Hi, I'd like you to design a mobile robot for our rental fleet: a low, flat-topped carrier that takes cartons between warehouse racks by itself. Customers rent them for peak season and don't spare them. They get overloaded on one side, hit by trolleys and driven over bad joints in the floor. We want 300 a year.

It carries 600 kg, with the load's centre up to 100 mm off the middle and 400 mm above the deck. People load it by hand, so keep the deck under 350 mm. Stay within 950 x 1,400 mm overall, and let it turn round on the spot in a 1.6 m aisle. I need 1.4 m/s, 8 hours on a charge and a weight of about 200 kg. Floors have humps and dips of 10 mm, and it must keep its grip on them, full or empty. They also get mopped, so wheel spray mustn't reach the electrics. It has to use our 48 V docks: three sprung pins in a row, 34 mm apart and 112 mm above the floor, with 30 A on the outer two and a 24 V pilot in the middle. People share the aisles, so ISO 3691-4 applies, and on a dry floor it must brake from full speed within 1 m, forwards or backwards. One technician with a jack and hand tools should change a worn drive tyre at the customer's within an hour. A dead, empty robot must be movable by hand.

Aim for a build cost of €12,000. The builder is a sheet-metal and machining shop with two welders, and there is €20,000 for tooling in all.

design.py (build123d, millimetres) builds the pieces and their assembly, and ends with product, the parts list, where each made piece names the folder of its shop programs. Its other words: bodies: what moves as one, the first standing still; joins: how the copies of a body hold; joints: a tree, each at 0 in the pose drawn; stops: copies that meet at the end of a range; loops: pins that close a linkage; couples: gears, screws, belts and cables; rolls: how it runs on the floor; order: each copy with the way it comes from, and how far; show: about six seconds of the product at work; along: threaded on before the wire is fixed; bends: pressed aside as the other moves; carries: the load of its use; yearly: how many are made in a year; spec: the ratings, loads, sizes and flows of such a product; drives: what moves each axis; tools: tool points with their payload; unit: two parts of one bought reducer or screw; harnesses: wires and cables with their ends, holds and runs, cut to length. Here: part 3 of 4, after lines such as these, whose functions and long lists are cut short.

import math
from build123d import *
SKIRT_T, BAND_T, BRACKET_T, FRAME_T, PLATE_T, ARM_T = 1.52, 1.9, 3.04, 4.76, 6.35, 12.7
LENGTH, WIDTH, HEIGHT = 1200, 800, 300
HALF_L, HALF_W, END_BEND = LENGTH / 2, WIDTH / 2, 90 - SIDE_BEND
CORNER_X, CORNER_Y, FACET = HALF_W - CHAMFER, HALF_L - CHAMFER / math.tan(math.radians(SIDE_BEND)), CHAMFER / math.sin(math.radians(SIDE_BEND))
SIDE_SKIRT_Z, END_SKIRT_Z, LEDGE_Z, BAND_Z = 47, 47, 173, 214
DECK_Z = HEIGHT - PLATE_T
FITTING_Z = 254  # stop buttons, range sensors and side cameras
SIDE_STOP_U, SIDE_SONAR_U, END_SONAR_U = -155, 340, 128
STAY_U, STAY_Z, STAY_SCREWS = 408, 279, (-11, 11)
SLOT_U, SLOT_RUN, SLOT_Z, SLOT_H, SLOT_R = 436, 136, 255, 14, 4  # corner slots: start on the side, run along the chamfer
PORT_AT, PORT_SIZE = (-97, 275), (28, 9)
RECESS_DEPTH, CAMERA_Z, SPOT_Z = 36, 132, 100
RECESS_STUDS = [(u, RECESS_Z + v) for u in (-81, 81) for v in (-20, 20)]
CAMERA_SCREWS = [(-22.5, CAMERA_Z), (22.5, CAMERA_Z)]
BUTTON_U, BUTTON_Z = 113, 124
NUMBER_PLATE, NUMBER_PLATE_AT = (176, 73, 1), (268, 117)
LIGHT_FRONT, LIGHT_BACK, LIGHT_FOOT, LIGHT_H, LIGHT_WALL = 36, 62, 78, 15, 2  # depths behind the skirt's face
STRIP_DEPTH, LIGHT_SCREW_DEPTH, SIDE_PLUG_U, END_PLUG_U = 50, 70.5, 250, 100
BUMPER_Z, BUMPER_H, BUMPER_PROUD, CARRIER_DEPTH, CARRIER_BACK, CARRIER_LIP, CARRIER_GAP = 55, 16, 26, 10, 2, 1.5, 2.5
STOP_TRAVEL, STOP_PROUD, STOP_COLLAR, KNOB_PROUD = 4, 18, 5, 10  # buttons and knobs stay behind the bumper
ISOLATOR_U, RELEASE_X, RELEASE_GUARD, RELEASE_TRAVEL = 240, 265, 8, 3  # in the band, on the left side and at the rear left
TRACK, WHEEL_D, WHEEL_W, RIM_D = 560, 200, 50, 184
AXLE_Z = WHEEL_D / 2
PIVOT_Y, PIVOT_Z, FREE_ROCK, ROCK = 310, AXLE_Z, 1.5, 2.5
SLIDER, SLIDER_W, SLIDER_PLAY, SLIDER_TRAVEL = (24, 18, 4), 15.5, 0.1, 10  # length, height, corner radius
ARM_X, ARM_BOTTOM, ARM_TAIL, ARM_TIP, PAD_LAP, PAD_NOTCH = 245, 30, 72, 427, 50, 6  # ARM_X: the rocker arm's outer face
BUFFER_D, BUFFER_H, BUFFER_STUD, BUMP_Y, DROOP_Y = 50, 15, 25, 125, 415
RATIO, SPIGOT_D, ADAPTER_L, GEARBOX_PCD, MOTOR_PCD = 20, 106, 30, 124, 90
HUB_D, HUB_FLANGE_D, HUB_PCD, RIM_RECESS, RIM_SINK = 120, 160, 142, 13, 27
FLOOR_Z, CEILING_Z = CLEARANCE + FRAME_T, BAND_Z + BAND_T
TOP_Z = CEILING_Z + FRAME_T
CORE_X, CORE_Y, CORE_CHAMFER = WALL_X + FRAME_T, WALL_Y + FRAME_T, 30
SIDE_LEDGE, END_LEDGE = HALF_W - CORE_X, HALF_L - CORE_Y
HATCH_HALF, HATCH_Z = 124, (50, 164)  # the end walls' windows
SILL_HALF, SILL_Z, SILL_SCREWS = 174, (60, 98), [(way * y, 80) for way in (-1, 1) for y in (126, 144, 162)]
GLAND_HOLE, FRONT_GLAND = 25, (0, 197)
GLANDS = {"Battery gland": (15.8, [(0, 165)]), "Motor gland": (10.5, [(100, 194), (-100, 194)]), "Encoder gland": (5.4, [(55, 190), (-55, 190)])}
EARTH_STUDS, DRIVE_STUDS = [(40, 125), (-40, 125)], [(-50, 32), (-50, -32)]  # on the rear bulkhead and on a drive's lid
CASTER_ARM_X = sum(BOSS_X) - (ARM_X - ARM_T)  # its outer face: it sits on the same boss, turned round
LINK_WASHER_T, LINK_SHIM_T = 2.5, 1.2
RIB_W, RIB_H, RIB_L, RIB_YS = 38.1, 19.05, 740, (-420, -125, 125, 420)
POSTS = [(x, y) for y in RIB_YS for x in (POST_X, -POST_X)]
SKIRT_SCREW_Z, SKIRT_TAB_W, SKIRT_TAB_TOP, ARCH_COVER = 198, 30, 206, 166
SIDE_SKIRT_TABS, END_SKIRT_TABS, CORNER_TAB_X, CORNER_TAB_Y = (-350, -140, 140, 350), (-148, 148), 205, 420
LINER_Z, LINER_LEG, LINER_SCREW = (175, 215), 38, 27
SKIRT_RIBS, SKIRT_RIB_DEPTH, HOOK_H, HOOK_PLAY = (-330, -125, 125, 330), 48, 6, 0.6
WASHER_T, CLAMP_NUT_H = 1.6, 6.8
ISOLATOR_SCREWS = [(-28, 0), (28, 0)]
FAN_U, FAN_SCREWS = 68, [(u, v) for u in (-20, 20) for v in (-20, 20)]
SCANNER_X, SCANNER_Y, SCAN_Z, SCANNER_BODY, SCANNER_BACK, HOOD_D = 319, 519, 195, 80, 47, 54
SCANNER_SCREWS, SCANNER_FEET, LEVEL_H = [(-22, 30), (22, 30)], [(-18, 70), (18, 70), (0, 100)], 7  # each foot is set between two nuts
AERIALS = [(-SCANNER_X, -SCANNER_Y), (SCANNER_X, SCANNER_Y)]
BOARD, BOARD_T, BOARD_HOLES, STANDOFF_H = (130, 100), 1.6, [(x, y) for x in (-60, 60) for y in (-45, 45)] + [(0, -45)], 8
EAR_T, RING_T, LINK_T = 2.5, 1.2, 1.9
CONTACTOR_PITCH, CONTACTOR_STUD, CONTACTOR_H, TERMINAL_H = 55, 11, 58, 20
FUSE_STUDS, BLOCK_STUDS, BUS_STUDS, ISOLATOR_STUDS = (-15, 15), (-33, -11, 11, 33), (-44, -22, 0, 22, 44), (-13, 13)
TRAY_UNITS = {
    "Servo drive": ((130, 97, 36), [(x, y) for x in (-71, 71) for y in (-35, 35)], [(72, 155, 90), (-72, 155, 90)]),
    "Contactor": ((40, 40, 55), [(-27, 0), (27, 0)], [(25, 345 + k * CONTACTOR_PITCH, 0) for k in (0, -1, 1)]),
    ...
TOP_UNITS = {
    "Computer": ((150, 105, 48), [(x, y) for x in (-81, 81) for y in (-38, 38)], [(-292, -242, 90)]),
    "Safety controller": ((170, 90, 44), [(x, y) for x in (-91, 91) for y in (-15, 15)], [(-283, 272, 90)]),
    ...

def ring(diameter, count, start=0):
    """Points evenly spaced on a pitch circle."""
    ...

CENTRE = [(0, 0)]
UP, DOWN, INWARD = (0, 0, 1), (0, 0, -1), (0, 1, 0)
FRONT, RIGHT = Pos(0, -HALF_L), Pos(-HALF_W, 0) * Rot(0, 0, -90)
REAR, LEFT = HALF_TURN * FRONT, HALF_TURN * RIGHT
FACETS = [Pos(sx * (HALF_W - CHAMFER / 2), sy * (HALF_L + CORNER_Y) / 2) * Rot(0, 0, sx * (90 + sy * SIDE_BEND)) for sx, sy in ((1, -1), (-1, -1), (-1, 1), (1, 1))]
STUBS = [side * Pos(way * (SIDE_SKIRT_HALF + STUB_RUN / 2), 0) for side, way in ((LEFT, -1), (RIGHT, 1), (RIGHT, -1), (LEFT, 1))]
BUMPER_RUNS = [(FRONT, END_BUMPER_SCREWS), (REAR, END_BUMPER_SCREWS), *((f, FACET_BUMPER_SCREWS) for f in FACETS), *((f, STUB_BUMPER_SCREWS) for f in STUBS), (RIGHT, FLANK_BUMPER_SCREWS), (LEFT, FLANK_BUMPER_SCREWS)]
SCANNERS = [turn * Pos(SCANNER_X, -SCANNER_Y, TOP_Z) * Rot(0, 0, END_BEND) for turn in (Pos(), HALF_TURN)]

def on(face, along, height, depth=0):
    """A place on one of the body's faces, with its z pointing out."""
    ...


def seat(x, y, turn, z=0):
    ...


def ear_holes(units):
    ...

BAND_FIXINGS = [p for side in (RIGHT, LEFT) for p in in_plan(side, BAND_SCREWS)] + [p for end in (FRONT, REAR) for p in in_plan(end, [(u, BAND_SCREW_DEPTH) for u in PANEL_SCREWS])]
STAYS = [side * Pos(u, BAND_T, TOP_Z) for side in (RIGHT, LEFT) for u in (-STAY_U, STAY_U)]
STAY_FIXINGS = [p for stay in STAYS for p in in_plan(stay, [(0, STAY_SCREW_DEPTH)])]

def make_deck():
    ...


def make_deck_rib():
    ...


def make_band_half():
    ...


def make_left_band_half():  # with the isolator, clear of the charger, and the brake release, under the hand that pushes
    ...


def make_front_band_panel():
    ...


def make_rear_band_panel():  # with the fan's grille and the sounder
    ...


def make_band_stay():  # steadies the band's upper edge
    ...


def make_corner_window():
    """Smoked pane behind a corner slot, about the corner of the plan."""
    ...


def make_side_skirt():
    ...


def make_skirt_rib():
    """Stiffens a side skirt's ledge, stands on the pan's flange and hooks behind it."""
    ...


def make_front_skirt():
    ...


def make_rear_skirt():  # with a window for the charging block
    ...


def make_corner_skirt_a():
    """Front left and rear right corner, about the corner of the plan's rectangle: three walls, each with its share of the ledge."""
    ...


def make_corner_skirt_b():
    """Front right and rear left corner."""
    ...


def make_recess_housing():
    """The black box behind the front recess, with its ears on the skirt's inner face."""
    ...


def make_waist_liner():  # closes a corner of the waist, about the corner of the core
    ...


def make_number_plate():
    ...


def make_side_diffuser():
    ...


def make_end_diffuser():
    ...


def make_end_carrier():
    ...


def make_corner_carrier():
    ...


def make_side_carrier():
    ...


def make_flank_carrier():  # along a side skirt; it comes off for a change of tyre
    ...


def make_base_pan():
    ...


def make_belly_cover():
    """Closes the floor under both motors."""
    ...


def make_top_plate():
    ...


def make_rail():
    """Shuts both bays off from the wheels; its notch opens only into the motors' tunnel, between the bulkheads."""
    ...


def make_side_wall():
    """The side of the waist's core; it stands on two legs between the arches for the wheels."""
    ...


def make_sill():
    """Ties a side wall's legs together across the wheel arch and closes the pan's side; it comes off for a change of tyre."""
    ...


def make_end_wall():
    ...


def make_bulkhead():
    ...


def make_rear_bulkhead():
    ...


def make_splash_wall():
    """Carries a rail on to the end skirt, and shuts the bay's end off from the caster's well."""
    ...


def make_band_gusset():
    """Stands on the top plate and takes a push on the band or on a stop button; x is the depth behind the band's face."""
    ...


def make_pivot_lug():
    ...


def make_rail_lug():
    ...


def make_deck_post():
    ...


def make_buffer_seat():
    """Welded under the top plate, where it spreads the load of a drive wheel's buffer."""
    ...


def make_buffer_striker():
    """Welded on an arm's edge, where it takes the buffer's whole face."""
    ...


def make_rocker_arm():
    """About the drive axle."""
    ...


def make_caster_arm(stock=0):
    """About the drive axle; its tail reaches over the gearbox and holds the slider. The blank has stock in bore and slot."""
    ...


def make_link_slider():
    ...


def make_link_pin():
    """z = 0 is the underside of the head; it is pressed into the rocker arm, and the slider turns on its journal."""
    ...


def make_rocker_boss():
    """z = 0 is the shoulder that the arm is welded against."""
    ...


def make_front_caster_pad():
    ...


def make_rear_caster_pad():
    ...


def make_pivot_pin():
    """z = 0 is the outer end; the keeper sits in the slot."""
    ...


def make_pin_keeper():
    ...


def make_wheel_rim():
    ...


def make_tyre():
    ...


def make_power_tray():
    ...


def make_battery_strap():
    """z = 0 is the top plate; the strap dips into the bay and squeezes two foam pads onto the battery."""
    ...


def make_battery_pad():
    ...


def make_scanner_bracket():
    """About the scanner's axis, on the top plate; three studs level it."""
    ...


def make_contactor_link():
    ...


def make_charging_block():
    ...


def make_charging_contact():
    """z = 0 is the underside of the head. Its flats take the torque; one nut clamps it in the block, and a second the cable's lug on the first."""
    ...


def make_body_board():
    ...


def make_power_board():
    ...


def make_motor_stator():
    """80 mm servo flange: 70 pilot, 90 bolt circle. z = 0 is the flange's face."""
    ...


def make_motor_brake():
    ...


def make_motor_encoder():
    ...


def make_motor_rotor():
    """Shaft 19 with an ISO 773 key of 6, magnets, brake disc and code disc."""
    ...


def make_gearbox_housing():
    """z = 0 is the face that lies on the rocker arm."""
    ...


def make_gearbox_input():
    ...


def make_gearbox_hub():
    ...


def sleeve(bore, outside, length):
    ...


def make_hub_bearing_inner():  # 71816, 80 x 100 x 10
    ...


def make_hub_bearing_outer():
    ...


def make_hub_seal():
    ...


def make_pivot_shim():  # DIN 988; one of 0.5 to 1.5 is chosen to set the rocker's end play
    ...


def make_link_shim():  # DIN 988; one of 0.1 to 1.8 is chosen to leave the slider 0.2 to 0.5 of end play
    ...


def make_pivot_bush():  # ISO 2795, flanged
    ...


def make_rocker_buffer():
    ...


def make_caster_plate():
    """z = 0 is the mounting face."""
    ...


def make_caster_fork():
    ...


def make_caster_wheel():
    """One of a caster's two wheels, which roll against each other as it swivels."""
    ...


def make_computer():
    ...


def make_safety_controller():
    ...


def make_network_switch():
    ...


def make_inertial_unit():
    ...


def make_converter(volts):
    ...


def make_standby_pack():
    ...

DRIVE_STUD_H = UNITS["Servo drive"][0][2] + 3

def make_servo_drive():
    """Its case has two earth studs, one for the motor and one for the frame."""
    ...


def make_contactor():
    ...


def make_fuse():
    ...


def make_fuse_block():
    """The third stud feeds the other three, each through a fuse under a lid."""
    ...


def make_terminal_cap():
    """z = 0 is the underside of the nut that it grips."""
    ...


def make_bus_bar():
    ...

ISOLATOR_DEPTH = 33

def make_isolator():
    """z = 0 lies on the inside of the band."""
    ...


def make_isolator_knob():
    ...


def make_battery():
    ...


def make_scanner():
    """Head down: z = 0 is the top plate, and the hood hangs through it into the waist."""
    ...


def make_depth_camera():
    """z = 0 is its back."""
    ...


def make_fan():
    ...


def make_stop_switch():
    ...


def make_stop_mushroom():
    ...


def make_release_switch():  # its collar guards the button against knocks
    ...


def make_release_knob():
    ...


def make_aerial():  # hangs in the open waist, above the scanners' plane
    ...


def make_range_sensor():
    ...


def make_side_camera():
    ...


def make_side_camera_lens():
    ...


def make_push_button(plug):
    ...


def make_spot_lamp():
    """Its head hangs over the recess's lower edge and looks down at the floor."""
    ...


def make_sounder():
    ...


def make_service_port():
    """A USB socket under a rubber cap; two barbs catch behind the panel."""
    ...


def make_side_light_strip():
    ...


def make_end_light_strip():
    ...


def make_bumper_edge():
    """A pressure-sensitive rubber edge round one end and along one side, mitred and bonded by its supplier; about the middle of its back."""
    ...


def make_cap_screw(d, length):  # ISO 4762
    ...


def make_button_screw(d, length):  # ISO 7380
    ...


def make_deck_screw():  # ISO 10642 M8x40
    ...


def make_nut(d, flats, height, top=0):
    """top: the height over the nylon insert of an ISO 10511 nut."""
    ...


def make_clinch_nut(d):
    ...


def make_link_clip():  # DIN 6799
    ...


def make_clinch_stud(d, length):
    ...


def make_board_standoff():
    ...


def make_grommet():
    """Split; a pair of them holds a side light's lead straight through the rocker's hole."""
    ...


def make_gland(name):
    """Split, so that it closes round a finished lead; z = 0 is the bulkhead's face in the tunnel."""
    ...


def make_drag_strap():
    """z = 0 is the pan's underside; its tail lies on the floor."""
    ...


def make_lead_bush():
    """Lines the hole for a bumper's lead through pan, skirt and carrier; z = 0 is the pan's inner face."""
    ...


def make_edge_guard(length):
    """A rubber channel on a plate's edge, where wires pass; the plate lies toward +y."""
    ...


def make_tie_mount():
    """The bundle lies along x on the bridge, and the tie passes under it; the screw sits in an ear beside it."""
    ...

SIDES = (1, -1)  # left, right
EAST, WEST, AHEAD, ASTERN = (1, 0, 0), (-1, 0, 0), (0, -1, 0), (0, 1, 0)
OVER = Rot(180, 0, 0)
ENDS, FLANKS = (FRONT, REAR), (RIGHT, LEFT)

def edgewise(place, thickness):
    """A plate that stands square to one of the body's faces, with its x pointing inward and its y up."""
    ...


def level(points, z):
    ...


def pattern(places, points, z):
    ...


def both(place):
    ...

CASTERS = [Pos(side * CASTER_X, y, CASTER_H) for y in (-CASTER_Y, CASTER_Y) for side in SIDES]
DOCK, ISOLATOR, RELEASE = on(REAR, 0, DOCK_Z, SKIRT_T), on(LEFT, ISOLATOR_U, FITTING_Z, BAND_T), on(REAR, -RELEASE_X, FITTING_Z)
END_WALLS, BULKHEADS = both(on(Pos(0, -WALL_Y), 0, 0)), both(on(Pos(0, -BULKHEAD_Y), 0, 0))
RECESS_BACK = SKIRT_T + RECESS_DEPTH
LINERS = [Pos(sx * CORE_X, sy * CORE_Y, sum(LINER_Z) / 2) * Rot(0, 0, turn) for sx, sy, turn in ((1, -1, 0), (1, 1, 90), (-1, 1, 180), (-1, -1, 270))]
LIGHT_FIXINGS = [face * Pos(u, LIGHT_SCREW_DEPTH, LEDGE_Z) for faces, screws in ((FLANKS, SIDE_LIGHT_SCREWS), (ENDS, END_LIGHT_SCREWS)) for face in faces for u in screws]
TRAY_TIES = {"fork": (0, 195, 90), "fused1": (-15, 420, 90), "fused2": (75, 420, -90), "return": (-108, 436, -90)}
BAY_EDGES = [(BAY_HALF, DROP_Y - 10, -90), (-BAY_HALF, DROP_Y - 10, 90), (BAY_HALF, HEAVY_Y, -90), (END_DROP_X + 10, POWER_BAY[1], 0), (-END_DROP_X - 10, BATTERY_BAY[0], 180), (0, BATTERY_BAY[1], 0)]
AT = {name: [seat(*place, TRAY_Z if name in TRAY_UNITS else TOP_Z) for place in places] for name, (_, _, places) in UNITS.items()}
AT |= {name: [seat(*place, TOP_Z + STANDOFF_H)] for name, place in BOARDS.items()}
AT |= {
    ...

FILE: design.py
    "Edge guard": [seat(*edge, CEILING_Z) for edge in BAY_EDGES] + [wall * seat(side * HATCH_HALF, sum(HATCH_Z) / 2, -90 * side) for wall in END_WALLS for side in SIDES],
    "Window guard": [wall * seat(0, z, turn) for wall in END_WALLS for z, turn in zip(HATCH_Z, (180, 0))],
    "Waist liner": LINERS,
    "Liner screw": [on(place * Rot(0, 0, turn), way * (CORE_CHAMFER + LINER_SCREW), 0, -SKIRT_T) for place in LINERS for turn, way in ((0, -1), (90, 1))],
    "Band half": [RIGHT],
    "Left band half": [LEFT],
    "Front band panel": [FRONT],
    "Rear band panel": [REAR],
    "Band nut": [place * OVER for place in level(BAND_FIXINGS, BAND_Z)],
    "Band screw": level(BAND_FIXINGS, TOP_Z),
    "Stay foot screw": level(STAY_FIXINGS, TOP_Z + BAND_T),
    "Band stay": STAYS,
    "Stay nut": [on(place, u, STAY_Z - TOP_Z, BAND_T) * OVER for place in STAYS for u in STAY_SCREWS],
    "Stay screw": [on(place, u, STAY_Z - TOP_Z, -BAND_T) for place in STAYS for u in STAY_SCREWS],
    "Corner window": [side * Pos(way * CORNER_Y, 0, SLOT_Z) * Rot(0, 90 - 90 * way, 0) for side in FLANKS for way in (1, -1)],
    "Aerial": [place * OVER for place in level(AERIALS, CEILING_Z)],
    **dict.fromkeys(("Stop switch", "Stop mushroom"), [on(side, SIDE_STOP_U, FITTING_Z) for side in FLANKS] + [on(end, 0, FITTING_Z) for end in ENDS]),
    "Range sensor": [on(face, way * u, FITTING_Z) for faces, u in ((FLANKS, SIDE_SONAR_U), (ENDS, END_SONAR_U)) for face in faces for way in (-1, 1)],
    **dict.fromkeys(("Side camera", "Side camera lens"), [on(side, 0, FITTING_Z) for side in FLANKS]),
    "Service port": [on(FRONT, *PORT_AT)],
    "Sounder": [on(REAR, -FAN_U, FITTING_Z)],
    "Fan": [on(REAR, FAN_U, FITTING_Z, BAND_T) * OVER],
    "Fan screw": pattern([on(REAR, FAN_U, FITTING_Z)], FAN_SCREWS, 0),
    "Side skirt": FLANKS,
    "Skirt rib": [edgewise(side * Pos(u, 0), BRACKET_T) for side in FLANKS for u in SKIRT_RIBS],
    "Front skirt": [FRONT],
    "Rear skirt": [REAR],
    "Corner skirt A": both(Pos(HALF_W, -HALF_L)),
    "Corner skirt B": both(Pos(-HALF_W, -HALF_L)),
    "Skirt screw": [on(face, u, SKIRT_SCREW_Z, ledge - SKIRT_T) for faces, ledge, places in ((FLANKS, SIDE_LEDGE, (-CORNER_TAB_Y, *SIDE_SKIRT_TABS, CORNER_TAB_Y)), (ENDS, END_LEDGE, (-CORNER_TAB_X, *END_SKIRT_TABS, CORNER_TAB_X)))
                    for face in faces for u in places],
    "Number plate": [on(RIGHT, *NUMBER_PLATE_AT)],
    "Side diffuser": pattern(FLANKS, CENTRE, LEDGE_Z),
    "End diffuser": pattern(ENDS, CENTRE, LEDGE_Z),
    "Side light strip": [RIGHT * seat(0, STRIP_DEPTH, 180, LEDGE_Z), LEFT * seat(0, STRIP_DEPTH, 0, LEDGE_Z)],
    "End light strip": [end * seat(0, STRIP_DEPTH, 180, LEDGE_Z) for end in ENDS],
    "Light nut": [place * Pos(0, 0, -SKIRT_T) * OVER for place in LIGHT_FIXINGS],
    "Light screw": pattern(LIGHT_FIXINGS, CENTRE, LIGHT_WALL),
    "Recess housing": [FRONT * Pos(0, SKIRT_T)],
    "Recess stud": [on(FRONT, u, z) * OVER for u, z in RECESS_STUDS],
    "Recess nut": [on(FRONT, u, z, 2 * SKIRT_T) * OVER for u, z in RECESS_STUDS],
    "Depth camera": [on(FRONT, 0, CAMERA_Z, RECESS_BACK)],
    "Camera screw": [on(FRONT, u, z, RECESS_BACK + SKIRT_T) * OVER for u, z in CAMERA_SCREWS],
    "Spot lamp": [on(FRONT, 0, SPOT_Z, RECESS_BACK)],
    "Reset button": [on(FRONT, -BUTTON_U, BUTTON_Z)],
    "Power button": [on(FRONT, BUTTON_U, BUTTON_Z)],
    **dict.fromkeys(("End carrier", "Bumper edge"), pattern(ENDS, CENTRE, BUMPER_Z)),
    "Corner carrier": [facet * Pos(0, 0, BUMPER_Z) * Rot(0, turn, 0) for facet, turn in zip(FACETS, (0, 180, 0, 180))],
    "Side carrier": [stub * Pos(0, 0, BUMPER_Z) * Rot(0, turn, 0) for stub, turn in zip(STUBS, (180, 0, 180, 0))],
    "Flank carrier": pattern(FLANKS, CENTRE, BUMPER_Z),
    "Bumper screw": [on(face, u, BUMPER_Z, -CARRIER_BACK) for face, screws in BUMPER_RUNS for u in screws],
    "Deck": [Pos(0, 0, DECK_Z)],
    "Deck rib": [Pos(0, y, DECK_Z - RIB_H / 2) for y in RIB_YS],
    "Deck screw": level(POSTS, HEIGHT - 0.04),
}
AT["Battery gland"].insert(0, BULKHEADS[0] * Pos(*FRONT_GLAND))
# Each panel fitting has a nut behind its sheet
FITTINGS = [(name, k, sheet) for names, sheet in ((("Stop switch", "Range sensor", "Side camera", "Sounder", "Release switch"), BAND_T), (("Spot lamp", "Reset button", "Power button"), SKIRT_T),
                                                  (("Aerial",), FRAME_T))
            for name in names for k in range(len(AT[name]))]
AT["Panel nut"] = [AT[name][k] * Pos(0, 0, -sheet) * OVER for name, k, sheet in FITTINGS]

# Power studs: the copy, the face that a ring terminal lies on, and the way its wire leaves (None: no wire)
STUDS = {
    **{f"k{k + 1}{end}": (f"Contactor-{k + 1}", AT["Contactor"][k] * Pos(0, way * CONTACTOR_STUD, CONTACTOR_H + link), out)
       for k, end, way, link, out in ((0, "in", 1, LINK_T, EAST), (0, "out", -1, LINK_T, None), (1, "in", 1, LINK_T, None), (1, "out", -1, 0, EAST), (2, "out", -1, LINK_T, WEST), (2, "in", 1, 0, ASTERN))},
    **{f"{label}_{end}": (f"{name}-{n}", AT[name][n - 1] * Pos(x, 0, TERMINAL_H), out)
       for label, name, n, outs in (("main", "Main fuse", 1, (AHEAD, ASTERN)), ("branch", "Branch fuse", 1, (EAST, ASTERN)))
       for end, x, out in zip(("in", "out"), FUSE_STUDS, outs)},
    **{f"plus{k + 1}": ("Fuse block-1", AT["Fuse block"][0] * Pos(x, 0, TERMINAL_H), WEST) for k, x in enumerate(BLOCK_STUDS)},
    **{f"minus{k + 1}": ("Bus bar-1", AT["Bus bar"][0] * Pos(x, 0, TERMINAL_H), EAST if x < BUS_STUDS[-1] else ASTERN) for k, x in enumerate(BUS_STUDS)},
    **{f"iso_{end}": ("Isolator-1", ISOLATOR * Pos(0, v, -ISOLATOR_DEPTH) * OVER, ASTERN) for end, v in zip(("in", "out"), ISOLATOR_STUDS)},
}
AT["Terminal nut"] = AT["Terminal cap"] = [place * Pos(0, 0, RING_T if out else 0) for _, place, out in STUDS.values()]
EARTHS = {f"frame{n}": (f"Earth stud-{n}", stud * Pos(0, 0, BRACKET_T), DOWN) for n, stud in enumerate(AT["Earth stud"], 1)}
EARTHS |= {f"{label}{n}": (f"Servo drive-{n}", drive * Pos(*at, DRIVE_STUD_H), AHEAD) for n, (drive, side) in enumerate(zip(AT["Servo drive"], SIDES), 1) for label, at in zip(("case", "screen"), DRIVE_STUDS[::side])}
AT["Earth nut"] = [place * Pos(0, 0, RING_T) for _, place, _ in EARTHS.values()]


def placed(name, piece):
    return [place * piece for place in AT[name]]


if __name__ == "__main__":
    m4x6, m4x8, m4x12 = (make_button_screw(4, length) for length in (6, 8, 12))
    m5x10, m3x6, m6x20 = make_button_screw(5, 10), make_cap_screw(3, 6), make_cap_screw(6, 20)
    assembly = Compound(children=[
        *placed("Base pan", make_base_pan()),  # Base pan
        *placed("Top plate", make_top_plate()),  # Top plate
        *placed("Rail", make_rail()),  # Rail
        *placed("Side wall", make_side_wall()),  # Side wall
        *placed("Sill", make_sill()),  # Sill
        *placed("Sill screw", make_cap_screw(6, 12)),  # Sill screw
        *placed("End wall", make_end_wall()),  # End wall
        *placed("Bulkhead", make_bulkhead()),  # Bulkhead
        *placed("Rear bulkhead", make_rear_bulkhead()),  # Rear bulkhead
        *placed("Earth stud", make_clinch_stud(5, 12)),  # Earth stud
        *placed("Splash wall", make_splash_wall()),  # Splash wall
        *placed("Belly cover", make_belly_cover()),  # Belly cover
        *placed("Belly screw", m4x6),  # Belly screw
        *placed("Drag strap", make_drag_strap()),  # Drag strap
        *placed("Drag screw", m5x10),  # Drag screw
        *placed("Pivot lug", make_pivot_lug()),  # Pivot lug
        *placed("Rail lug", make_rail_lug()),  # Rail lug
        *placed("Deck post", make_deck_post()),  # Deck post
        *placed("Band gusset", make_band_gusset()),  # Band gusset
        *placed("Rocker arm", make_rocker_arm()),  # Rocker arm
        *placed("Caster arm", make_caster_arm()),  # Caster arm
        *placed("Rocker boss", make_rocker_boss()),  # Rocker boss
        *placed("Front caster pad", make_front_caster_pad()),  # Front caster pad
        *placed("Rear caster pad", make_rear_caster_pad()),  # Rear caster pad
        *placed("Buffer striker", make_buffer_striker()),  # Buffer striker
        *placed("Link pin", make_link_pin()),  # Link pin
        *placed("Link slider", make_link_slider()),  # Link slider
        *placed("Link shim", make_link_shim()),  # Link shim
        *placed("Link washer", sleeve(13, 24, LINK_WASHER_T)),  # Link washer
        *placed("Link clip", make_link_clip()),  # Link clip
        *placed("Pivot bush", make_pivot_bush()),  # Pivot bush
        *placed("Pivot pin", make_pivot_pin()),  # Pivot pin
        *placed("Pin keeper", make_pin_keeper()),  # Pin keeper
        *placed("Keeper screw", m4x12),  # Keeper screw
        *placed("Buffer seat", make_buffer_seat()),  # Buffer seat
        *placed("Rocker buffer", make_rocker_buffer()),  # Rocker buffer
        *placed("Buffer nut", make_nut(10, 16, 8.4, 11.4)),  # Buffer nut
        *placed("Pivot shim", make_pivot_shim()),  # Pivot shim
        *placed("Gearbox housing", make_gearbox_housing()),  # Gearbox housing
        *placed("Gearbox input", make_gearbox_input()),  # Gearbox input
        *placed("Gearbox hub", make_gearbox_hub()),  # Gearbox hub
        *placed("Hub bearing inner", make_hub_bearing_inner()),  # Hub bearing inner
        *placed("Hub bearing outer", make_hub_bearing_outer()),  # Hub bearing outer
        *placed("Hub seal", make_hub_seal()),  # Hub seal
        *placed("Gearbox screw", m6x20),  # Gearbox screw
        *placed("Motor stator", make_motor_stator()),  # Motor stator
        *placed("Motor rotor", make_motor_rotor()),  # Motor rotor
        *placed("Motor brake", make_motor_brake()),  # Motor brake
        *placed("Motor encoder", make_motor_encoder()),  # Motor encoder
        *placed("Motor screw", m6x20),  # Motor screw
        *placed("Wheel rim", make_wheel_rim()),  # Wheel rim
        *placed("Tyre", make_tyre()),  # Tyre
        *placed("Wheel screw", make_cap_screw(8, 20)),  # Wheel screw
        *placed("Caster plate", make_caster_plate()),  # Caster plate
        *placed("Caster fork", make_caster_fork()),  # Caster fork
        *placed("Caster wheel", make_caster_wheel()),  # Caster wheel
        *placed("Caster screw", make_cap_screw(8, 16)),  # Caster screw
        *placed("Battery", make_battery()),  # Battery
        *placed("Battery pad", make_battery_pad()),  # Battery pad
        *placed("Battery strap", make_battery_strap()),  # Battery strap
        *placed("Strap screw", m4x8),  # Strap screw
        *placed("Power tray", make_power_tray()),  # Power tray
        *placed("Tray screw", m4x12),  # Tray screw
        *placed("Servo drive", make_servo_drive()),  # Servo drive
        *placed("Contactor", make_contactor()),  # Contactor
        *placed("Main fuse", make_fuse()),  # Main fuse
        *placed("Branch fuse", make_fuse()),  # Branch fuse
        *placed("Fuse block", make_fuse_block()),  # Fuse block
        *placed("Bus bar", make_bus_bar()),  # Bus bar
        *placed("Computer", make_computer()),  # Computer
        *placed("Safety controller", make_safety_controller()),  # Safety controller
        *placed("Network switch", make_network_switch()),  # Network switch
        *placed("Inertial unit", make_inertial_unit()),  # Inertial unit
        *placed("Converter 24 V", make_converter(24)),  # Converter 24 V
        *placed("Converter 12 V", make_converter(12)),  # Converter 12 V
        *placed("Standby pack", make_standby_pack()),  # Standby pack
        *placed("Body board", make_body_board()),  # Body board
        *placed("Power board", make_power_board()),  # Power board
        *placed("Unit screw", m4x8),  # Unit screw
        *placed("Contactor link", make_contactor_link()),  # Contactor link
        *placed("Isolator", make_isolator()),  # Isolator
        *placed("Isolator knob", make_isolator_knob()),  # Isolator knob
        *placed("Isolator screw", m5x10),  # Isolator screw
        *placed("Release switch", make_release_switch()),  # Release switch
        *placed("Release knob", make_release_knob()),  # Release knob
        *placed("Charging block", make_charging_block()),  # Charging block
        *placed("Charging contact", make_charging_contact()),  # Charging contact
        *placed("Contact washer", sleeve(8.4, 16, WASHER_T)),  # Contact washer
        *placed("Clamp nut", make_nut(8, 13, CLAMP_NUT_H)),  # Clamp nut
        *placed("Charging screw", m4x12),  # Charging screw
        *placed("Board standoff", make_board_standoff()),  # Board standoff
        *placed("Board screw", m3x6),  # Board screw
        *placed("Scanner", make_scanner()),  # Scanner
        *placed("Scanner bracket", make_scanner_bracket()),  # Scanner bracket
        *placed("Scanner screw", m5x10),  # Scanner screw
        *placed("Levelling stud", make_clinch_stud(5, 25)),  # Levelling stud
        *placed("Levelling nut", make_nut(5, 8, 4.7)),  # Levelling nut
        *placed("Bracket nut", make_nut(5, 8, 4.7, 6.2)),  # Bracket nut
        *placed("Tie mount", make_tie_mount()),  # Tie mount
        *placed("Tie screw", m4x8),  # Tie screw
        *placed("Battery gland", make_gland("Battery gland")),  # Battery gland
        *placed("Motor gland", make_gland("Motor gland")),  # Motor gland
        *placed("Encoder gland", make_gland("Encoder gland")),  # Encoder gland
        *placed("Grommet", make_grommet()),  # Grommet
        *placed("Lead bush", make_lead_bush()),  # Lead bush
        *placed("Edge guard", make_edge_guard(85)),  # Edge guard
        *placed("Window guard", make_edge_guard(220)),  # Window guard
        *placed("Waist liner", make_waist_liner()),  # Waist liner
        *placed("Liner screw", m4x6),  # Liner screw
        *placed("Band half", make_band_half()),  # Band half
        *placed("Left band half", make_left_band_half()),  # Left band half
        *placed("Front band panel", make_front_band_panel()),  # Front band panel
        *placed("Rear band panel", make_rear_band_panel()),  # Rear band panel
        *placed("Band nut", make_clinch_nut(5)),  # Band nut
        *placed("Band screw", m5x10),  # Band screw
        *placed("Stay foot screw", m4x6),  # Stay foot screw
        *placed("Band stay", make_band_stay()),  # Band stay
        *placed("Stay nut", make_clinch_nut(4)),  # Stay nut
        *placed("Stay screw", m4x8),  # Stay screw
        *placed("Corner window", make_corner_window()),  # Corner window
        *placed("Aerial", make_aerial()),  # Aerial
        *placed("Stop switch", make_stop_switch()),  # Stop switch
        *placed("Stop mushroom", make_stop_mushroom()),  # Stop mushroom
        *placed("Range sensor", make_range_sensor()),  # Range sensor
        *placed("Side camera", make_side_camera()),  # Side camera
        *placed("Side camera lens", make_side_camera_lens()),  # Side camera lens
        *placed("Service port", make_service_port()),  # Service port
        *placed("Sounder", make_sounder()),  # Sounder
        *placed("Fan", make_fan()),  # Fan
        *placed("Fan screw", m4x8),  # Fan screw
        *placed("Side skirt", make_side_skirt()),  # Side skirt
        *placed("Skirt rib", make_skirt_rib()),  # Skirt rib
        *placed("Front skirt", make_front_skirt()),  # Front skirt
        *placed("Rear skirt", make_rear_skirt()),  # Rear skirt
        *placed("Corner skirt A", make_corner_skirt_a()),  # Corner skirt A
        *placed("Corner skirt B", make_corner_skirt_b()),  # Corner skirt B
        *placed("Skirt screw", m4x6),  # Skirt screw
        *placed("Number plate", make_number_plate()),  # Number plate
        *placed("Side diffuser", make_side_diffuser()),  # Side diffuser
        *placed("End diffuser", make_end_diffuser()),  # End diffuser
        *placed("Side light strip", make_side_light_strip()),  # Side light strip
        *placed("End light strip", make_end_light_strip()),  # End light strip
        *placed("Light nut", make_clinch_nut(4)),  # Light nut
        *placed("Light screw", m4x8),  # Light screw
        *placed("Recess housing", make_recess_housing()),  # Recess housing
        *placed("Recess stud", make_clinch_stud(4, 10)),  # Recess stud
        *placed("Recess nut", make_nut(4, 7, 3.2, 5)),  # Recess nut
        *placed("Depth camera", make_depth_camera()),  # Depth camera
        *placed("Camera screw", m3x6),  # Camera screw
        *placed("Spot lamp", make_spot_lamp()),  # Spot lamp
        *placed("Reset button", make_push_button("JST XH 4")),  # Reset button
        *placed("Power button", make_push_button("JST PH 6")),  # Power button
        *placed("End carrier", make_end_carrier()),  # End carrier
        *placed("Bumper edge", make_bumper_edge()),  # Bumper edge
        *placed("Corner carrier", make_corner_carrier()),  # Corner carrier
        *placed("Side carrier", make_side_carrier()),  # Side carrier
        *placed("Flank carrier", make_flank_carrier()),  # Flank carrier
        *placed("Bumper screw", make_button_screw(4, 10)),  # Bumper screw
        *placed("Deck", make_deck()),  # Deck
        *placed("Deck rib", make_deck_rib()),  # Deck rib
        *placed("Deck screw", make_deck_screw()),  # Deck screw
        *placed("Panel nut", make_nut(22, 25, 3)),  # Panel nut
        *placed("Contact nut", make_nut(8, 13, 6.8, 9.2)),  # Contact nut
        *placed("Terminal nut", make_nut(5, 8, 4.7, 6.2)),  # Terminal nut
        *placed("Earth nut", make_nut(5, 8, 4.7, 6.2)),  # Earth nut
        *placed("Terminal cap", make_terminal_cap()),  # Terminal cap
    ])


# ================================================================ Pieces
def copies(name, *numbers):
    return [f"{name}-{n}" for n in numbers or range(1, len(AT[name]) + 1)]


def batch(name, size, index, skip=0):
    """The index-th run of that many copies."""
    return copies(name)[skip + size * index:skip + size * (index + 1)]


def where(copy):
    name, _, number = copy.rpartition("-")
    return AT[name][int(number) - 1]


def point(place, at=(0, 0, 0)):
    return [round(v, 3) + 0 for v in (place * Pos(*at)).position]


def heading(place, way=UP):
    return [round(v, 5) + 0 for v in (place * Pos(*way)).position - place.position]


def thread(d, start, end, male=False, pitch=None):
    return {"male": male, "d": d, "pitch": pitch or {3: 0.5, 4: 0.7, 5: 0.8, 6: 1, 8: 1.25, 10: 1.5}[d], "from": list(start), "to": list(end)}


def threads(d, points, start, end, male=False):
    return [thread(d, (*p, start), (*p, end), male) for p in points]


def bought(name, grams, finish, material="steel", tapped=None):
    return {"bought": name, "grams": grams, "finish": finish, "material": material} | ({"threads": tapped} if tapped else {})


GREY, BLACK = "#4b5055 paint", "black paint"
MADE = [
    ("steel S355MC", BLACK, ("Base pan", "Top plate", "Rail", "Side wall", "End wall", "Bulkhead", "Rear bulkhead", "Splash wall", "Band gusset", "Buffer seat")),
    ("steel S355J2", BLACK, ("Pivot lug", "Rail lug", "Deck post")),
    ("mild steel S235", "#8a9096 paint", ("Rocker arm", "Caster arm", "Rocker boss", "Front caster pad", "Rear caster pad", "Buffer striker")),
    ("steel S355MC", BLACK, ("Sill",)),
    ("mild steel S235", "zinc steel", ("Pin keeper", "Battery strap")),
    ("mild steel S235", "blackened steel", ("Wheel rim",)),
    ("alloy steel 42CrMo4", "steel", ("Pivot pin", "Link pin")),
    ("phosphor bronze", "bronze", ("Link slider",)),
    ("TPU", "#d9661a plastic", ("Tyre",)),
    ("steel DC01", GREY, ("Band half", "Left band half", "Front band panel", "Rear band panel", "Side skirt", "Front skirt", "Rear skirt", "Corner skirt A", "Corner skirt B", "Band stay", "Skirt rib")),
    ("steel DC01", BLACK, ("Recess housing", "Waist liner", "Belly cover")),
    ("aluminium 5052-H32", GREY, ("Deck",)),
    ("aluminium 6061-T6", GREY, ("Deck rib",)),
    ("aluminium 5052-H32", "aluminium", ("Power tray", "Scanner bracket")),
    ("aluminium 6063-T6", "aluminium", ("End carrier", "Corner carrier", "Side carrier", "Flank carrier")),
    ("PC", "#19b4ff plastic", ("Side diffuser", "End diffuser")),
    ("PC", "#121416 plastic", ("Corner window",)),
    ("acrylic", "#2b2f35 plastic", ("Number plate",)),
    ("acetal (POM)", "black plastic", ("Charging block",)),
    ("copper", "nickel", ("Charging contact", "Contactor link")),
    ("foam", "black", ("Battery pad",)),
    ("FR4", "green", ("Body board", "Power board")),
]
# Every screw and spacer is bought with a polyamide locking patch (DIN 267-28), which these names don't say
STANDARD = {
    "ISO4762 M3x6": ("Board screw", "Camera screw"), "ISO4762 M6x12": ("Sill screw",), "ISO4762 M6x20": ("Gearbox screw", "Motor screw"),
    "ISO4762 M8x20": ("Wheel screw",), "ISO4762 M8x16": ("Caster screw",), "ISO10642 M8x40": ("Deck screw",),
    "ISO7380 M4x6": ("Liner screw", "Skirt screw", "Stay foot screw", "Belly screw"), "ISO7380 M4x8": ("Unit screw", "Stay screw", "Fan screw", "Light screw", "Strap screw", "Tie screw"),
    "ISO7380 M4x10": ("Bumper screw",), "ISO7380 M4x12": ("Keeper screw", "Tray screw", "Charging screw"),
    "ISO7380 M5x10": ("Scanner screw", "Band screw", "Drag screw", "Isolator screw"),
    "ISO10511 M4": ("Recess nut",), "ISO7040 M5": ("Terminal nut", "Earth nut", "Bracket nut"), "ISO7040 M10": ("Buffer nut",), "ISO7040 M8": ("Contact nut",),
    "CLINCH M4": ("Stay nut", "Light nut"), "CLINCH M5": ("Band nut",), "STUD M5x12": ("Earth stud",), "STUD M5x25": ("Levelling stud",), "ISO4032 M5": ("Levelling nut",),
    "ISO7089 M8": ("Contact washer",), "ISO7089 M12": ("Link washer",), "DIN6799 10": ("Link clip",),
}
MOTOR = "servo motor 48 V 750 W 3000 rpm 2.4 Nm, 80 mm flange, with 24 V 4.5 Nm spring brake and safety encoder"
GEARBOX = "two-stage planetary hub gearbox 20:1, 120 Nm, 6 kN wheel load, with hub bearings and lip seal"
CASTER = "twin-wheel swivel castor 125 x 22 polyurethane, 300 kg, double ball race"
STOP = "low-profile emergency stop switch 22 mm, 3 NC, 24 V 3 A, latching, twist to release"
ISOLATOR_SWITCH = "battery isolator switch 60 V 100 A, with two early-break auxiliary contacts"
RELEASE_SWITCH = "guarded momentary push button 22 mm, spring return, 3-pole changeover, 24 V 3 A"
SIDE_CAMERA = "USB camera 5 V 1 W in an M22 housing"
M22 = [thread(22, (0, 0, 0), (0, 0, -14), True, 1)]
BOUGHT = {
    "Motor stator": bought(MOTOR, 1900, BLACK, "aluminium"),
    "Motor rotor": bought(MOTOR, 950, "steel"),
    "Motor brake": bought(MOTOR, 650, "#33363a paint"),
    "Motor encoder": bought(MOTOR, 120, "black plastic", "PA6-GF30"),
    "Gearbox housing": bought(GEARBOX, 3300, "blackened steel", tapped=threads(6, ring(GEARBOX_PCD, 8, 22.5), 0, 9) + threads(6, ring(MOTOR_PCD, 4, 45), -ADAPTER_L, 15 - ADAPTER_L)),
    "Gearbox input": bought(GEARBOX, 230, "steel"),
    "Gearbox hub": bought(GEARBOX, 3500, "blackened steel", tapped=threads(8, ring(HUB_PCD, 8), 23, 11)),
    "Hub bearing inner": bought(GEARBOX, 70, "steel"),
    "Hub bearing outer": bought(GEARBOX, 80, "steel"),
    "Hub seal": bought(GEARBOX, 25, "black rubber", "rubber NBR"),
    "Caster plate": bought(CASTER, 620, "zinc steel"),
    "Caster fork": bought(CASTER, 580, "zinc steel"),
    "Caster wheel": bought(CASTER, 450, "#d9661a plastic", "polyurethane on aluminium"),
    "Pivot bush": bought("flanged plain bush 25 x 32 x 25, oil-filled bronze", 70, "bronze", "sintered bronze"),
    "Rocker buffer": bought("rubber buffer 50 x 15, 70 Shore A, with M10 stud", 75, "black rubber", "rubber NR", threads(10, CENTRE, 0, BUFFER_STUD, True)),
    "Link shim": bought("shim washer DIN 988 12 x 18 x 1.2", 1.3, "steel"),
    "Pivot shim": bought("shim washer DIN 988 25 x 35 x 1", 4, "steel"),
    "Battery": bought("LiFePO4 battery pack 48 V 50 Ah with fuse, BMS protection, thermistors, on-off input, charge-permit contact and CAN", 24000, "#27508f paint"),
    "Servo drive": bought("servo drive 48 V 25 A, 50 A peak, CANopen, two-channel quick-stop and safe torque-off inputs, passive encoder loop-through", 650, "#30343a paint", "aluminium",
                          threads(5, DRIVE_STUDS, DRIVE_STUD_H, DRIVE_STUD_H + 10, True)),
    "Contactor": bought("DC contactor 80 V 100 A, coil 24 V 4 W with suppressor, mirror contact", 190, "black plastic", "PBT-GF30", threads(5, [(0, -CONTACTOR_STUD), (0, CONTACTOR_STUD)], CONTACTOR_H, CONTACTOR_H + 10, True)),
    **{name: bought(f"{kind} fuse 58 V {amps} A in a holder with M5 studs", 45, "#b3261e plastic", "PA6-GF30", threads(5, [(x, 0) for x in FUSE_STUDS], TERMINAL_H, TERMINAL_H + 10, True))
       for name, kind, amps in (("Main fuse", "bolt-down", 50), ("Branch fuse", "blade", 10))},
    "Fuse block": bought("fuse block 58 V with M5 studs: one input, fused outputs of 30 A, 30 A and 10 A", 120, "#b3261e plastic", "PA6-GF30", threads(5, [(x, 0) for x in BLOCK_STUDS], TERMINAL_H, TERMINAL_H + 10, True)),
    "Terminal cap": bought("push-on insulating cap for an M5 terminal", 1, "black rubber", "silicone"),
    "Standby pack": bought("NiMH standby pack 24 V 0.8 Ah with its own charger and 2 A resettable fuse", 320, "#2f6b3c plastic", "ABS"),
    "Release switch": bought(RELEASE_SWITCH, 35, "black plastic", "PA6-GF30", M22),
    "Release knob": bought(RELEASE_SWITCH, 5, "#e8b923 plastic", "PA6-GF30"),
    "Bus bar": bought("insulated bus bar 100 A with five M5 studs", 95, "black plastic", "brass", threads(5, [(x, 0) for x in BUS_STUDS], TERMINAL_H, TERMINAL_H + 10, True)),
    "Isolator": bought(ISOLATOR_SWITCH, 190, "black plastic", "PA6-GF30", threads(5, ISOLATOR_SCREWS, 0, -14) + threads(5, [(0, v) for v in ISOLATOR_STUDS], -ISOLATOR_DEPTH, -ISOLATOR_DEPTH - 10, True)),
    "Isolator knob": bought(ISOLATOR_SWITCH, 15, "#d8261c plastic", "PA6-GF30"),
    "Computer": bought("fanless industrial computer 12 V 45 W with Wi-Fi and CAN", 1100, "aluminium", "aluminium"),
    "Safety controller": bought("safety controller 24 V 5 W, PL d, with Ethernet, two-axis speed and ramp monitor (SS1), two-pole 2 A output and relay output", 550, "#f2c200 plastic", "PC"),
    "Network switch": bought("Ethernet switch, 4 ports, 12 V 3 W", 160, "#2e5c8a paint", "aluminium"),
    "Inertial unit": bought("inertial measurement unit with CAN, 24 V 0.5 W", 60, "#c2541b paint", "aluminium"),
    "Converter 24 V": bought("DC-DC converter 48 V to 24 V 10 A", 300, "aluminium", "aluminium"),
    "Converter 12 V": bought("DC-DC converter 48 V to 12 V 8 A", 220, "aluminium", "aluminium"),
    "Scanner": bought("safety laser scanner 270 degrees, 24 V 6 W, four switched field sets, with leads", 500, "black plastic", "aluminium", [thread(5, (u, SCANNER_BACK, z), (u, SCANNER_BACK - 10, z)) for u, z in SCANNER_SCREWS]),
    "Aerial": bought("low-profile Wi-Fi antenna, vertically polarised, M22 mount, SMA", 35, "black plastic", "ABS", M22),
    "Depth camera": bought("stereo depth camera USB 5 V 3 W", 75, BLACK, "aluminium", threads(3, [(u, 0) for u, _ in CAMERA_SCREWS], 0, 6)),
    "Fan": bought("fan 50 x 15, 24 V 2 W, with M4 inserts", 30, "black plastic", "PBT-GF30", threads(4, FAN_SCREWS, 0, 15)),
    "Stop switch": bought(STOP, 30, "#e8b923 plastic", "PA6-GF30", M22),
    "Stop mushroom": bought(STOP, 10, "#d8261c plastic", "PA6-GF30"),
    "Range sensor": bought("ultrasonic range sensor M22, 5 V 15 mA", 25, "chrome", "brass", M22),
    "Side camera": bought(SIDE_CAMERA, 25, "aluminium", "aluminium", M22),
    "Side camera lens": bought(SIDE_CAMERA, 2, "black plastic", "acrylic"),
    "Reset button": bought("piezo push button 22 mm, 24 V 0.2 A", 30, "stainless steel", "stainless steel", M22),
    "Power button": bought("lit push button 22 mm, 2 NO, 24 V 3 A", 30, "#ffc4cc plastic", "PC", M22),
    "Spot lamp": bought("blue LED warning spot M22, 24 V 3 W, head 10 degrees down", 60, "#3d4660 paint", "aluminium", M22),
    "Sounder": bought("panel sounder 22 mm, 24 V 1 W", 20, "black plastic", "ABS", M22),
    "Service port": bought("snap-in USB panel socket with dust cap and lead", 12, "black plastic", "PA6"),
    "Side light strip": bought("self-adhesive blue LED bar 690 mm, 24 V 7 W", 60, "#19b4ff plastic", "aluminium"),
    "End light strip": bought("self-adhesive blue LED bar 270 mm, 24 V 3 W", 25, "#19b4ff plastic", "aluminium"),
    "Bumper edge": bought("pressure-sensitive safety edge 20 x 13, mitred, 8k2 terminated, with socket", 440, "black rubber", "rubber EPDM"),
    "Panel nut": bought("panel nut M22x1", 4, "nickel", "brass", [thread(22, (0, 0, 0), (0, 0, 3), pitch=1)]),
    "Board standoff": bought("hexagon spacer M3 x 8, male-female", 2, "brass", "brass", threads(3, CENTRE, 0, -5, True) + threads(3, CENTRE, STANDOFF_H, STANDOFF_H - 6)),
    "Grommet": bought("split push-in cable grommet 12 x 3.4", 1, "black rubber", "rubber EPDM"),
    "Lead bush": bought("push-in cable bush 10 x 7.8", 1, "black rubber", "rubber EPDM"),
    "Edge guard": bought("self-adhesive rubber edge trim, 85 mm", 3, "black rubber", "rubber EPDM"),
    "Window guard": bought("self-adhesive rubber edge trim, 220 mm", 7, "black rubber", "rubber EPDM"),
    **{name: bought(f"split push-in cable grommet {GLAND_HOLE} x {bore}", 5, "black rubber", "rubber EPDM") for name, (bore, _) in GLANDS.items()},
    "Drag strap": bought("antistatic drag strap 25 x 3, conductive rubber with a brass eyelet", 10, "black rubber", "rubber NBR"),
    "Tie mount": bought("screw-down cable tie mount 23 x 14, for M4", 1, "white plastic", "PA6"),
    "Recess stud": {"bought": "STUD M4x10", "finish": GREY},
    "Clamp nut": {"bought": "ISO4032 M8", "material": "brass", "finish": "brass"},
}
PIECES = {name: {"folder": name.lower().replace(" ", "_"), "material": material, "finish": finish} for material, finish, names in MADE for name in names}
PIECES |= {name: {"bought": size} for size, names in STANDARD.items() for name in names} | BOUGHT

# ================================================================ Bodies and joints
HANDS, CORNERS, FACES = ("left", "right"), ("front left", "front right", "rear left", "rear right"), ("right", "left", "front", "rear")
TWINS = [f"{corner} caster {twin}" for corner in CORNERS for twin in "ab"]
BODIES, JOINTS, STOPS, LOOPS = {"frame": ["Base pan-1"]}, [], [], []
for k, (hand, side) in enumerate(zip(HANDS, SIDES)):
    own = lambda *counts, index=k: [copy for name, size in counts for copy in batch(name, size, index)]
    hinge, caster = (("Rocker boss", 1), ("Pivot bush", 2)), (("Caster plate", 1), ("Caster screw", 4))
    strikers, buffers = own(("Buffer striker", 3)), own(("Rocker buffer", 3))
    BODIES[f"{hand} rocker"] = own(("Rocker arm", 1), ("Rear caster pad", 1), ("Link pin", 1), ("Link shim", 1), ("Link washer", 1), ("Link clip", 1), ("Gearbox housing", 1), ("Hub bearing inner", 2), ("Gearbox screw", 8),
                                   ("Motor stator", 1), ("Motor brake", 1), ("Motor encoder", 1), ("Motor screw", 4)) + own(*hinge, index=2 * k) + own(*caster, index=k + 2) + strikers[:2]
    BODIES[f"{hand} caster arm"] = own(("Caster arm", 1), ("Front caster pad", 1)) + own(*hinge, index=2 * k + 1) + own(*caster) + strikers[2:]
    BODIES[f"{hand} slider"] = own(("Link slider", 1))
    BODIES[f"{hand} wheel"] = own(("Gearbox hub", 1), ("Hub bearing outer", 2), ("Hub seal", 1), ("Wheel rim", 1), ("Tyre", 1), ("Wheel screw", 8))
    BODIES[f"{hand} rotor"] = own(("Motor rotor", 1), ("Gearbox input", 1))
    JOINTS += [{"name": f"{hand} {part}", "type": "hinge", "on": "frame", "moves": f"{hand} {part}", "at": [side * x, y, PIVOT_Z], "axis": EAST, "range": [-ROCK, ROCK], "holds_by": "load"}
               for part, x, y in (("rocker", ARM_X, PIVOT_Y), ("caster arm", CASTER_ARM_X, -PIVOT_Y))]
    link = point(AT["Link slider"][k], (0, 0, ARM_T / 2))
    JOINTS.append({"name": f"{hand} slider", "type": "slide", "on": f"{hand} caster arm", "moves": f"{hand} slider", "at": link, "axis": ASTERN, "range": [-SLIDER_TRAVEL, SLIDER_TRAVEL]})
    LOOPS.append({"between": [f"{hand} slider", f"{hand} rocker"], "at": link, "axis": EAST})
    JOINTS += [{"name": f"{hand} {part}", "type": "hinge", "on": f"{hand} rocker", "moves": f"{hand} {part}", "at": [side * TRACK / 2, 0, AXLE_Z], "axis": EAST} for part in ("wheel", "rotor")]
    STOPS += [{"joint": f"{hand} rocker", "at": angle, "between": [striker, buffer]} for angle, striker, buffer in zip((-ROCK, ROCK), strikers, buffers)]
for k, corner in enumerate(CORNERS):
    BODIES[f"{corner} fork"] = copies("Caster fork", k + 1)
    JOINTS.append({"name": f"{corner} swivel", "type": "hinge", "on": f"{HANDS[k % 2]} {'caster arm' if k < 2 else 'rocker'}", "moves": f"{corner} fork", "at": point(CASTERS[k]), "axis": UP})
for k, twin in enumerate(TWINS):
    BODIES[twin] = copies("Caster wheel", k + 1)
    JOINTS.append({"name": twin, "type": "hinge", "on": f"{CORNERS[k // 2]} fork", "moves": twin, "at": point(AT["Caster wheel"][k]), "axis": EAST})
# A mushroom latches inside its switch and is twisted to release it; only the stroke is a joint
for k, face in enumerate(FACES):
    place = AT["Stop switch"][k]
    BODIES[f"{face} stop"] = copies("Stop mushroom", k + 1)
    JOINTS.append({"name": f"{face} stop", "type": "slide", "on": "frame", "moves": f"{face} stop", "at": point(place), "axis": heading(place, DOWN), "range": [0, STOP_TRAVEL],
                   "holds_by": [f"Stop switch-{k + 1}", f"Stop mushroom-{k + 1}"]})
BODIES |= {"isolator": ["Isolator knob-1"], "brake release": ["Release knob-1"]}
JOINTS += [{"name": "isolator", "type": "hinge", "on": "frame", "moves": "isolator", "at": point(ISOLATOR), "axis": EAST, "range": [0, 90], "holds_by": ["Isolator-1", "Isolator knob-1"]},
           {"name": "brake release", "type": "slide", "on": "frame", "moves": "brake release", "at": point(RELEASE), "axis": AHEAD, "range": [0, RELEASE_TRAVEL], "holds_by": "hand"}]

BANDS = ["Band half-1", "Left band half-1", "Front band panel-1", "Rear band panel-1"]
SKIRTS = ["Side skirt-1", "Side skirt-2", "Front skirt-1", "Rear skirt-1"]
BAND_NUTS = [batch("Band nut", 6, k) for k in (0, 1)] + [batch("Band nut", 2, k, 12) for k in (0, 1)]
LIGHT_NUTS, LIGHT_SCREWS = ([batch(name, 4, k) for k in (0, 1)] + [batch(name, 2, k, 8) for k in (0, 1)] for name in ("Light nut", "Light screw"))
STRIPS, DIFFUSERS = copies("Side light strip") + copies("End light strip"), copies("Side diffuser") + copies("End diffuser")


def joined(pieces, to, how):
    return [[piece, to, how] for piece in pieces]


# Frame and rockers are MIG welded, the walls through their slots and along their corners, and the bays' seams are sealed before coating; deck and skirt ribs are TIG stitch welded
# "glue" is acrylic adhesive tape throughout, and "press" on nuts and studs is self-clinching
# A bumper edge also snaps into its corner, side and flank carriers, where it is pressed in run by run
CROSS_WALLS = copies("End wall") + ["Bulkhead-1", "Rear bulkhead-1"]
WALLS = copies("Rail") + copies("Side wall") + CROSS_WALLS
JOINS = joined(WALLS + copies("Splash wall"), "Base pan-1", "weld") + joined(WALLS + copies("Deck post") + copies("Band gusset") + copies("Buffer seat"), "Top plate-1", "weld") + joined(copies("Deck rib"), "Deck-1", "weld")
for k, n in enumerate((1, 2)):
    JOINS += joined(batch("Rail lug", 2, k) + CROSS_WALLS, f"Rail-{n}", "weld") + joined(batch("Pivot lug", 2, k), f"Side wall-{n}", "weld")
    JOINS += joined([f"Rocker boss-{2 * n - 1}", f"Rear caster pad-{n}", *batch("Buffer striker", 3, k)[:2]], f"Rocker arm-{n}", "weld")
    JOINS += joined([f"Rocker boss-{2 * n}", f"Front caster pad-{n}", f"Buffer striker-{3 * n}"], f"Caster arm-{n}", "weld") + joined(batch("Splash wall", 2, k), f"End wall-{n}", "weld")
    JOINS += [[f"Link pin-{n}", f"Rocker arm-{n}", "press"], [f"Tyre-{n}", f"Wheel rim-{n}", "overmould"], [f"Bumper edge-{n}", f"End carrier-{n}", "snap"]]
    JOINS += joined(batch("Corner window", 2, k), BANDS[k], "glue") + joined(batch("Skirt rib", len(SKIRT_RIBS), k), f"Side skirt-{n}", "weld")
for k in range(4):
    JOINS += joined(BAND_NUTS[k], BANDS[k], "press") + joined(LIGHT_NUTS[k], SKIRTS[k], "press") + joined(batch("Stay nut", 2, k), f"Band stay-{k + 1}", "press") + [[STRIPS[k], SKIRTS[k], "glue"]]
    JOINS += joined(batch("Pivot bush", 2, k), f"Rocker boss-{k + 1}", "press")
JOINS += [[cap, nut, "press"] for cap, nut in zip(copies("Terminal cap"), copies("Terminal nut"))]
JOINS += joined(copies("Recess stud"), "Front skirt-1", "press") + joined(copies("Levelling stud"), "Top plate-1", "press") + joined(copies("Earth stud"), "Rear bulkhead-1", "press")
JOINS += joined(copies("Lead bush"), "Base pan-1", "press") + joined(copies("Edge guard")[:len(BAY_EDGES)], "Top plate-1", "glue")
JOINS += [[guard, f"End wall-{k + 1}", "glue"] for k in (0, 1) for guard in batch("Edge guard", 2, k, len(BAY_EDGES)) + batch("Window guard", 2, k)]
JOINS += [["Number plate-1", "Side skirt-1", "glue"], *joined(copies("Battery pad"), "Battery strap-1", "glue"), ["Service port-1", "Front band panel-1", "snap"]]


# ================================================================ Order of assembly
def put(pieces, way=None, travel=60):
    return [{"put": pieces} | ({"from": list(way), "travel": travel} if way else {})]


def fit(pieces, travel=20):
    """Screws, nuts and fittings go in along their own axes."""
    ways = {}
    for piece in pieces:
        ways.setdefault(tuple(heading(where(piece))), []).append(piece)
    return [step for way, some in ways.items() for step in put(some, way, travel)]


def bench(name, steps, way, travel):
    """A group that is built aside and then put in."""
    return [{"group": name, "steps": steps}] + put([f"@{name}"], way, travel)


def panel_fittings(*pieces, reach=40):
    """Each goes in from outside, with the other part of its unit, and takes its nut behind."""
    nuts = {f"{name}-{k + 1}": nut for (name, k, _), nut in zip(FITTINGS, copies("Panel nut"))}
    whole = lambda piece: list(dict.fromkeys([piece, piece.replace("Stop switch", "Stop mushroom").replace("Side camera", "Side camera lens").replace("Release switch", "Release knob")]))
    return [step for piece in pieces for step in fit(whole(piece), 45) + fit([nuts[piece]], reach)]


ORDER = put(["Base pan-1"])
for wall, lug in (("Rail", "Rail lug"), ("Side wall", "Pivot lug")):
    for k in (0, 1):
        ORDER += bench(f"{wall}-{k + 1} with lugs", put(copies(wall, k + 1)) + fit(batch(lug, 2, k)), UP, 200)
ORDER += bench("rear bulkhead", put(["Rear bulkhead-1"]) + put(copies("Earth stud"), AHEAD, 20), UP, 200)
ORDER += put(copies("Bulkhead"), UP, 200) + put(copies("End wall"), UP, 200) + put(copies("Splash wall"), UP, 200)
ORDER += bench("top plate", put(["Top plate-1"]) + put(copies("Buffer seat") + copies("Levelling stud"), DOWN, 30), UP, 60) + fit(copies("Deck post")) + put(copies("Band gusset"), UP)
ORDER += put(copies("Rocker buffer"), DOWN, 200) + fit(copies("Buffer nut") + copies("Lead bush"))
for guard in copies("Edge guard") + copies("Window guard"):
    ORDER += put([guard], heading(where(guard), AHEAD), 8)
ORDER += fit(copies("Tie mount")[len(TRAY_TIES):], 45) + fit(copies("Tie screw")[len(TRAY_TIES):], 45)
for liner in copies("Waist liner"):
    ORDER += put([liner], DOWN, 42)
ORDER += fit(copies("Liner screw"))

for k, (hand, n) in enumerate(zip(HANDS, (1, 2))):
    out, inward = (EAST, WEST)[::SIDES[k]]
    gearbox = [f"{name}-{n}" for name in ("Gearbox housing", "Gearbox input", "Gearbox hub", "Hub seal")] + batch("Hub bearing inner", 2, k) + batch("Hub bearing outer", 2, k)
    ORDER += [{"group": f"{hand} wheel", "steps": put([f"Wheel rim-{n}"]) + put([f"Tyre-{n}"], out)}]
    caster = lambda c: put([f"Caster plate-{c + 1}", f"Caster fork-{c + 1}"] + batch("Caster wheel", 2, c), DOWN) + fit(batch("Caster screw", 4, c))
    ORDER += [{"group": f"{hand} caster arm", "steps": put([f"Caster arm-{n}"]) + put([f"Rocker boss-{2 * n}"], out) + put([f"Front caster pad-{n}"], AHEAD, 110) + fit([f"Buffer striker-{3 * n}"])
               + fit(batch("Pivot bush", 2, 2 * k + 1), 30) + caster(k)}]
    ORDER += bench(f"{hand} running gear", put([f"Rocker arm-{n}"]) + put([f"Rocker boss-{2 * n - 1}"], inward) + put([f"Rear caster pad-{n}"], ASTERN, 110) + fit(batch("Buffer striker", 3, k)[:2])
                   + fit(batch("Pivot bush", 2, 2 * k), 30) + fit([f"Link pin-{n}"], 40) + put(gearbox, out) + fit(batch("Gearbox screw", 8, k), 30)
                   + put([f"@{hand} caster arm"], inward) + put([f"Link slider-{n}"], inward, 30) + put([f"Link shim-{n}"], inward, 20) + put([f"Link washer-{n}"], inward, 20) + put([f"Link clip-{n}"], UP, 25)
                   + put([f"Motor {part}-{n}" for part in ("stator", "rotor", "brake", "encoder")], inward) + fit(batch("Motor screw", 4, k), 30)
                   + put([f"@{hand} wheel"], out) + fit(batch("Wheel screw", 8, k), 55) + caster(k + 2), DOWN, 200)
    for pivot, way in ((2 * n - 1, ASTERN), (2 * n, AHEAD)):
        ORDER += put([f"Pivot shim-{pivot}"], DOWN, 110) + put([f"Pivot pin-{pivot}"], out, 290) + put([f"Pin keeper-{pivot}"], way, 50) + fit(batch("Keeper screw", 3, pivot - 1))
    ORDER += put([f"Sill-{n}"], UP, 70) + fit(batch("Sill screw", len(SILL_SCREWS), k), 90)
ON_TRAY = len(ear_holes(TRAY_UNITS))
ORDER += put(["Belly cover-1", "Drag strap-1"], DOWN) + fit(copies("Belly screw") + copies("Drag screw"))
ORDER += panel_fittings(*copies("Aerial"), reach=140)
ORDER += bench("charging block", put(["Charging block-1"]) + fit(copies("Charging contact"), 45) + fit(copies("Contact washer"), 30) + fit(copies("Clamp nut"), 30), ASTERN, 50) + fit(copies("Charging screw"))
ORDER += bench("power tray", put(["Power tray-1"]) + fit([copy for name in TRAY_UNITS for copy in copies(name)]) + fit(copies("Unit screw")[:ON_TRAY]) + fit(copies("Contactor link"))
               + fit(copies("Tie mount")[:len(TRAY_TIES)], 45) + fit(copies("Tie screw")[:len(TRAY_TIES)], 45), UP, 260)
ORDER += fit(copies("Tray screw"))
ORDER += put(["Battery-1"], UP, 260) + bench("strap", put(["Battery strap-1"]) + put(copies("Battery pad"), DOWN), UP, 100) + fit(copies("Strap screw"))
ORDER += fit([copy for name in TOP_UNITS for copy in copies(name)], 60) + fit(copies("Unit screw")[ON_TRAY:])
ORDER += fit(copies("Board standoff")) + fit(["Body board-1", "Power board-1"], 60) + fit(copies("Board screw"))
ORDER += put(copies("Levelling nut"), UP, 25)
for k in (0, 1):
    ORDER += bench(f"scanner {k + 1}", put(copies("Scanner", k + 1)) + put(copies("Scanner bracket", k + 1), heading(SCANNERS[k], INWARD)) + fit(batch("Scanner screw", 2, k)), UP, 110)
    ORDER += fit(batch("Bracket nut", 3, k))
for k in range(4):
    ORDER += bench(f"stay {k + 1}", put(copies("Band stay", k + 1)) + fit(batch("Stay nut", 2, k)), UP, 80)
ORDER += fit(copies("Stay foot screw"))
BAND_EXTRAS = [put(batch("Corner window", 2, k), heading(FLANKS[k], INWARD), 20) + panel_fittings(f"Side camera-{k + 1}") for k in (0, 1)]
BAND_EXTRAS[1] += put(["Isolator-1", "Isolator knob-1"], WEST) + fit(copies("Isolator screw")) + panel_fittings("Release switch-1")
BAND_EXTRAS += [fit(["Service port-1"], 30), panel_fittings("Sounder-1") + fit(["Fan-1"], 40) + fit(copies("Fan screw"))]
for k, face in enumerate(FLANKS + ENDS):
    ORDER += bench(f"{FACES[k]} band", put([BANDS[k]]) + fit(BAND_NUTS[k]) + panel_fittings(f"Stop switch-{k + 1}", *batch("Range sensor", 2, k)) + BAND_EXTRAS[k], heading(face, AHEAD), 260)
ORDER += fit(copies("Band screw"), 90) + fit(copies("Stay screw"))
# The wiring has just been laid; the battery is plugged in last, before the deck goes on
ORDER += fit([gland for name in (*GLANDS, "Grommet") for gland in copies(name)], 10) + fit(copies("Terminal nut") + copies("Earth nut"), 30) + fit(copies("Contact nut"), 110) + fit(copies("Terminal cap"), 30)
SKIRT_EXTRAS = [fit(["Number plate-1"]), [], put(copies("Recess stud"), AHEAD, 20) + panel_fittings("Reset button-1", "Power button-1") + put(["Recess housing-1"], ASTERN, 100) + fit(copies("Recess nut"))
                + fit(["Depth camera-1"], 50) + fit(copies("Camera screw")) + panel_fittings("Spot lamp-1"), []]
for k, face in enumerate(FLANKS + ENDS):
    name, ribs = f"{FACES[k]} skirt", put(batch("Skirt rib", len(SKIRT_RIBS), k), DOWN, 130) if k < 2 else []
    ORDER += [{"group": name, "steps": put([SKIRTS[k]]) + ribs + fit(LIGHT_NUTS[k]) + SKIRT_EXTRAS[k] + fit([STRIPS[k]]) + fit([DIFFUSERS[k]]) + fit(LIGHT_SCREWS[k])}]
    ORDER += [{"put": [f"@{name}"], "path": [[0, 0, HOOK_H + 1], heading(face, (0, -120, 0))]}] if ribs else put([f"@{name}"], heading(face, AHEAD), 120)
for corner, facet in zip(("Corner skirt A-1", "Corner skirt B-1", "Corner skirt A-2", "Corner skirt B-2"), FACETS):
    ORDER += put([corner], heading(facet, AHEAD), 200)
ORDER += fit(copies("Skirt screw"), 110)
for rail in copies("End carrier") + copies("Corner carrier") + copies("Side carrier") + copies("Flank carrier"):
    ORDER += put([rail], heading(where(rail), AHEAD), 30)
ORDER += fit(copies("Bumper screw"), 30) + put(["Bumper edge-1"], AHEAD, 1000) + put(["Bumper edge-2"], ASTERN, 1000)
ORDER += bench("deck", put(["Deck-1"]) + put(copies("Deck rib"), DOWN), UP, 60) + fit(copies("Deck screw"), 45)
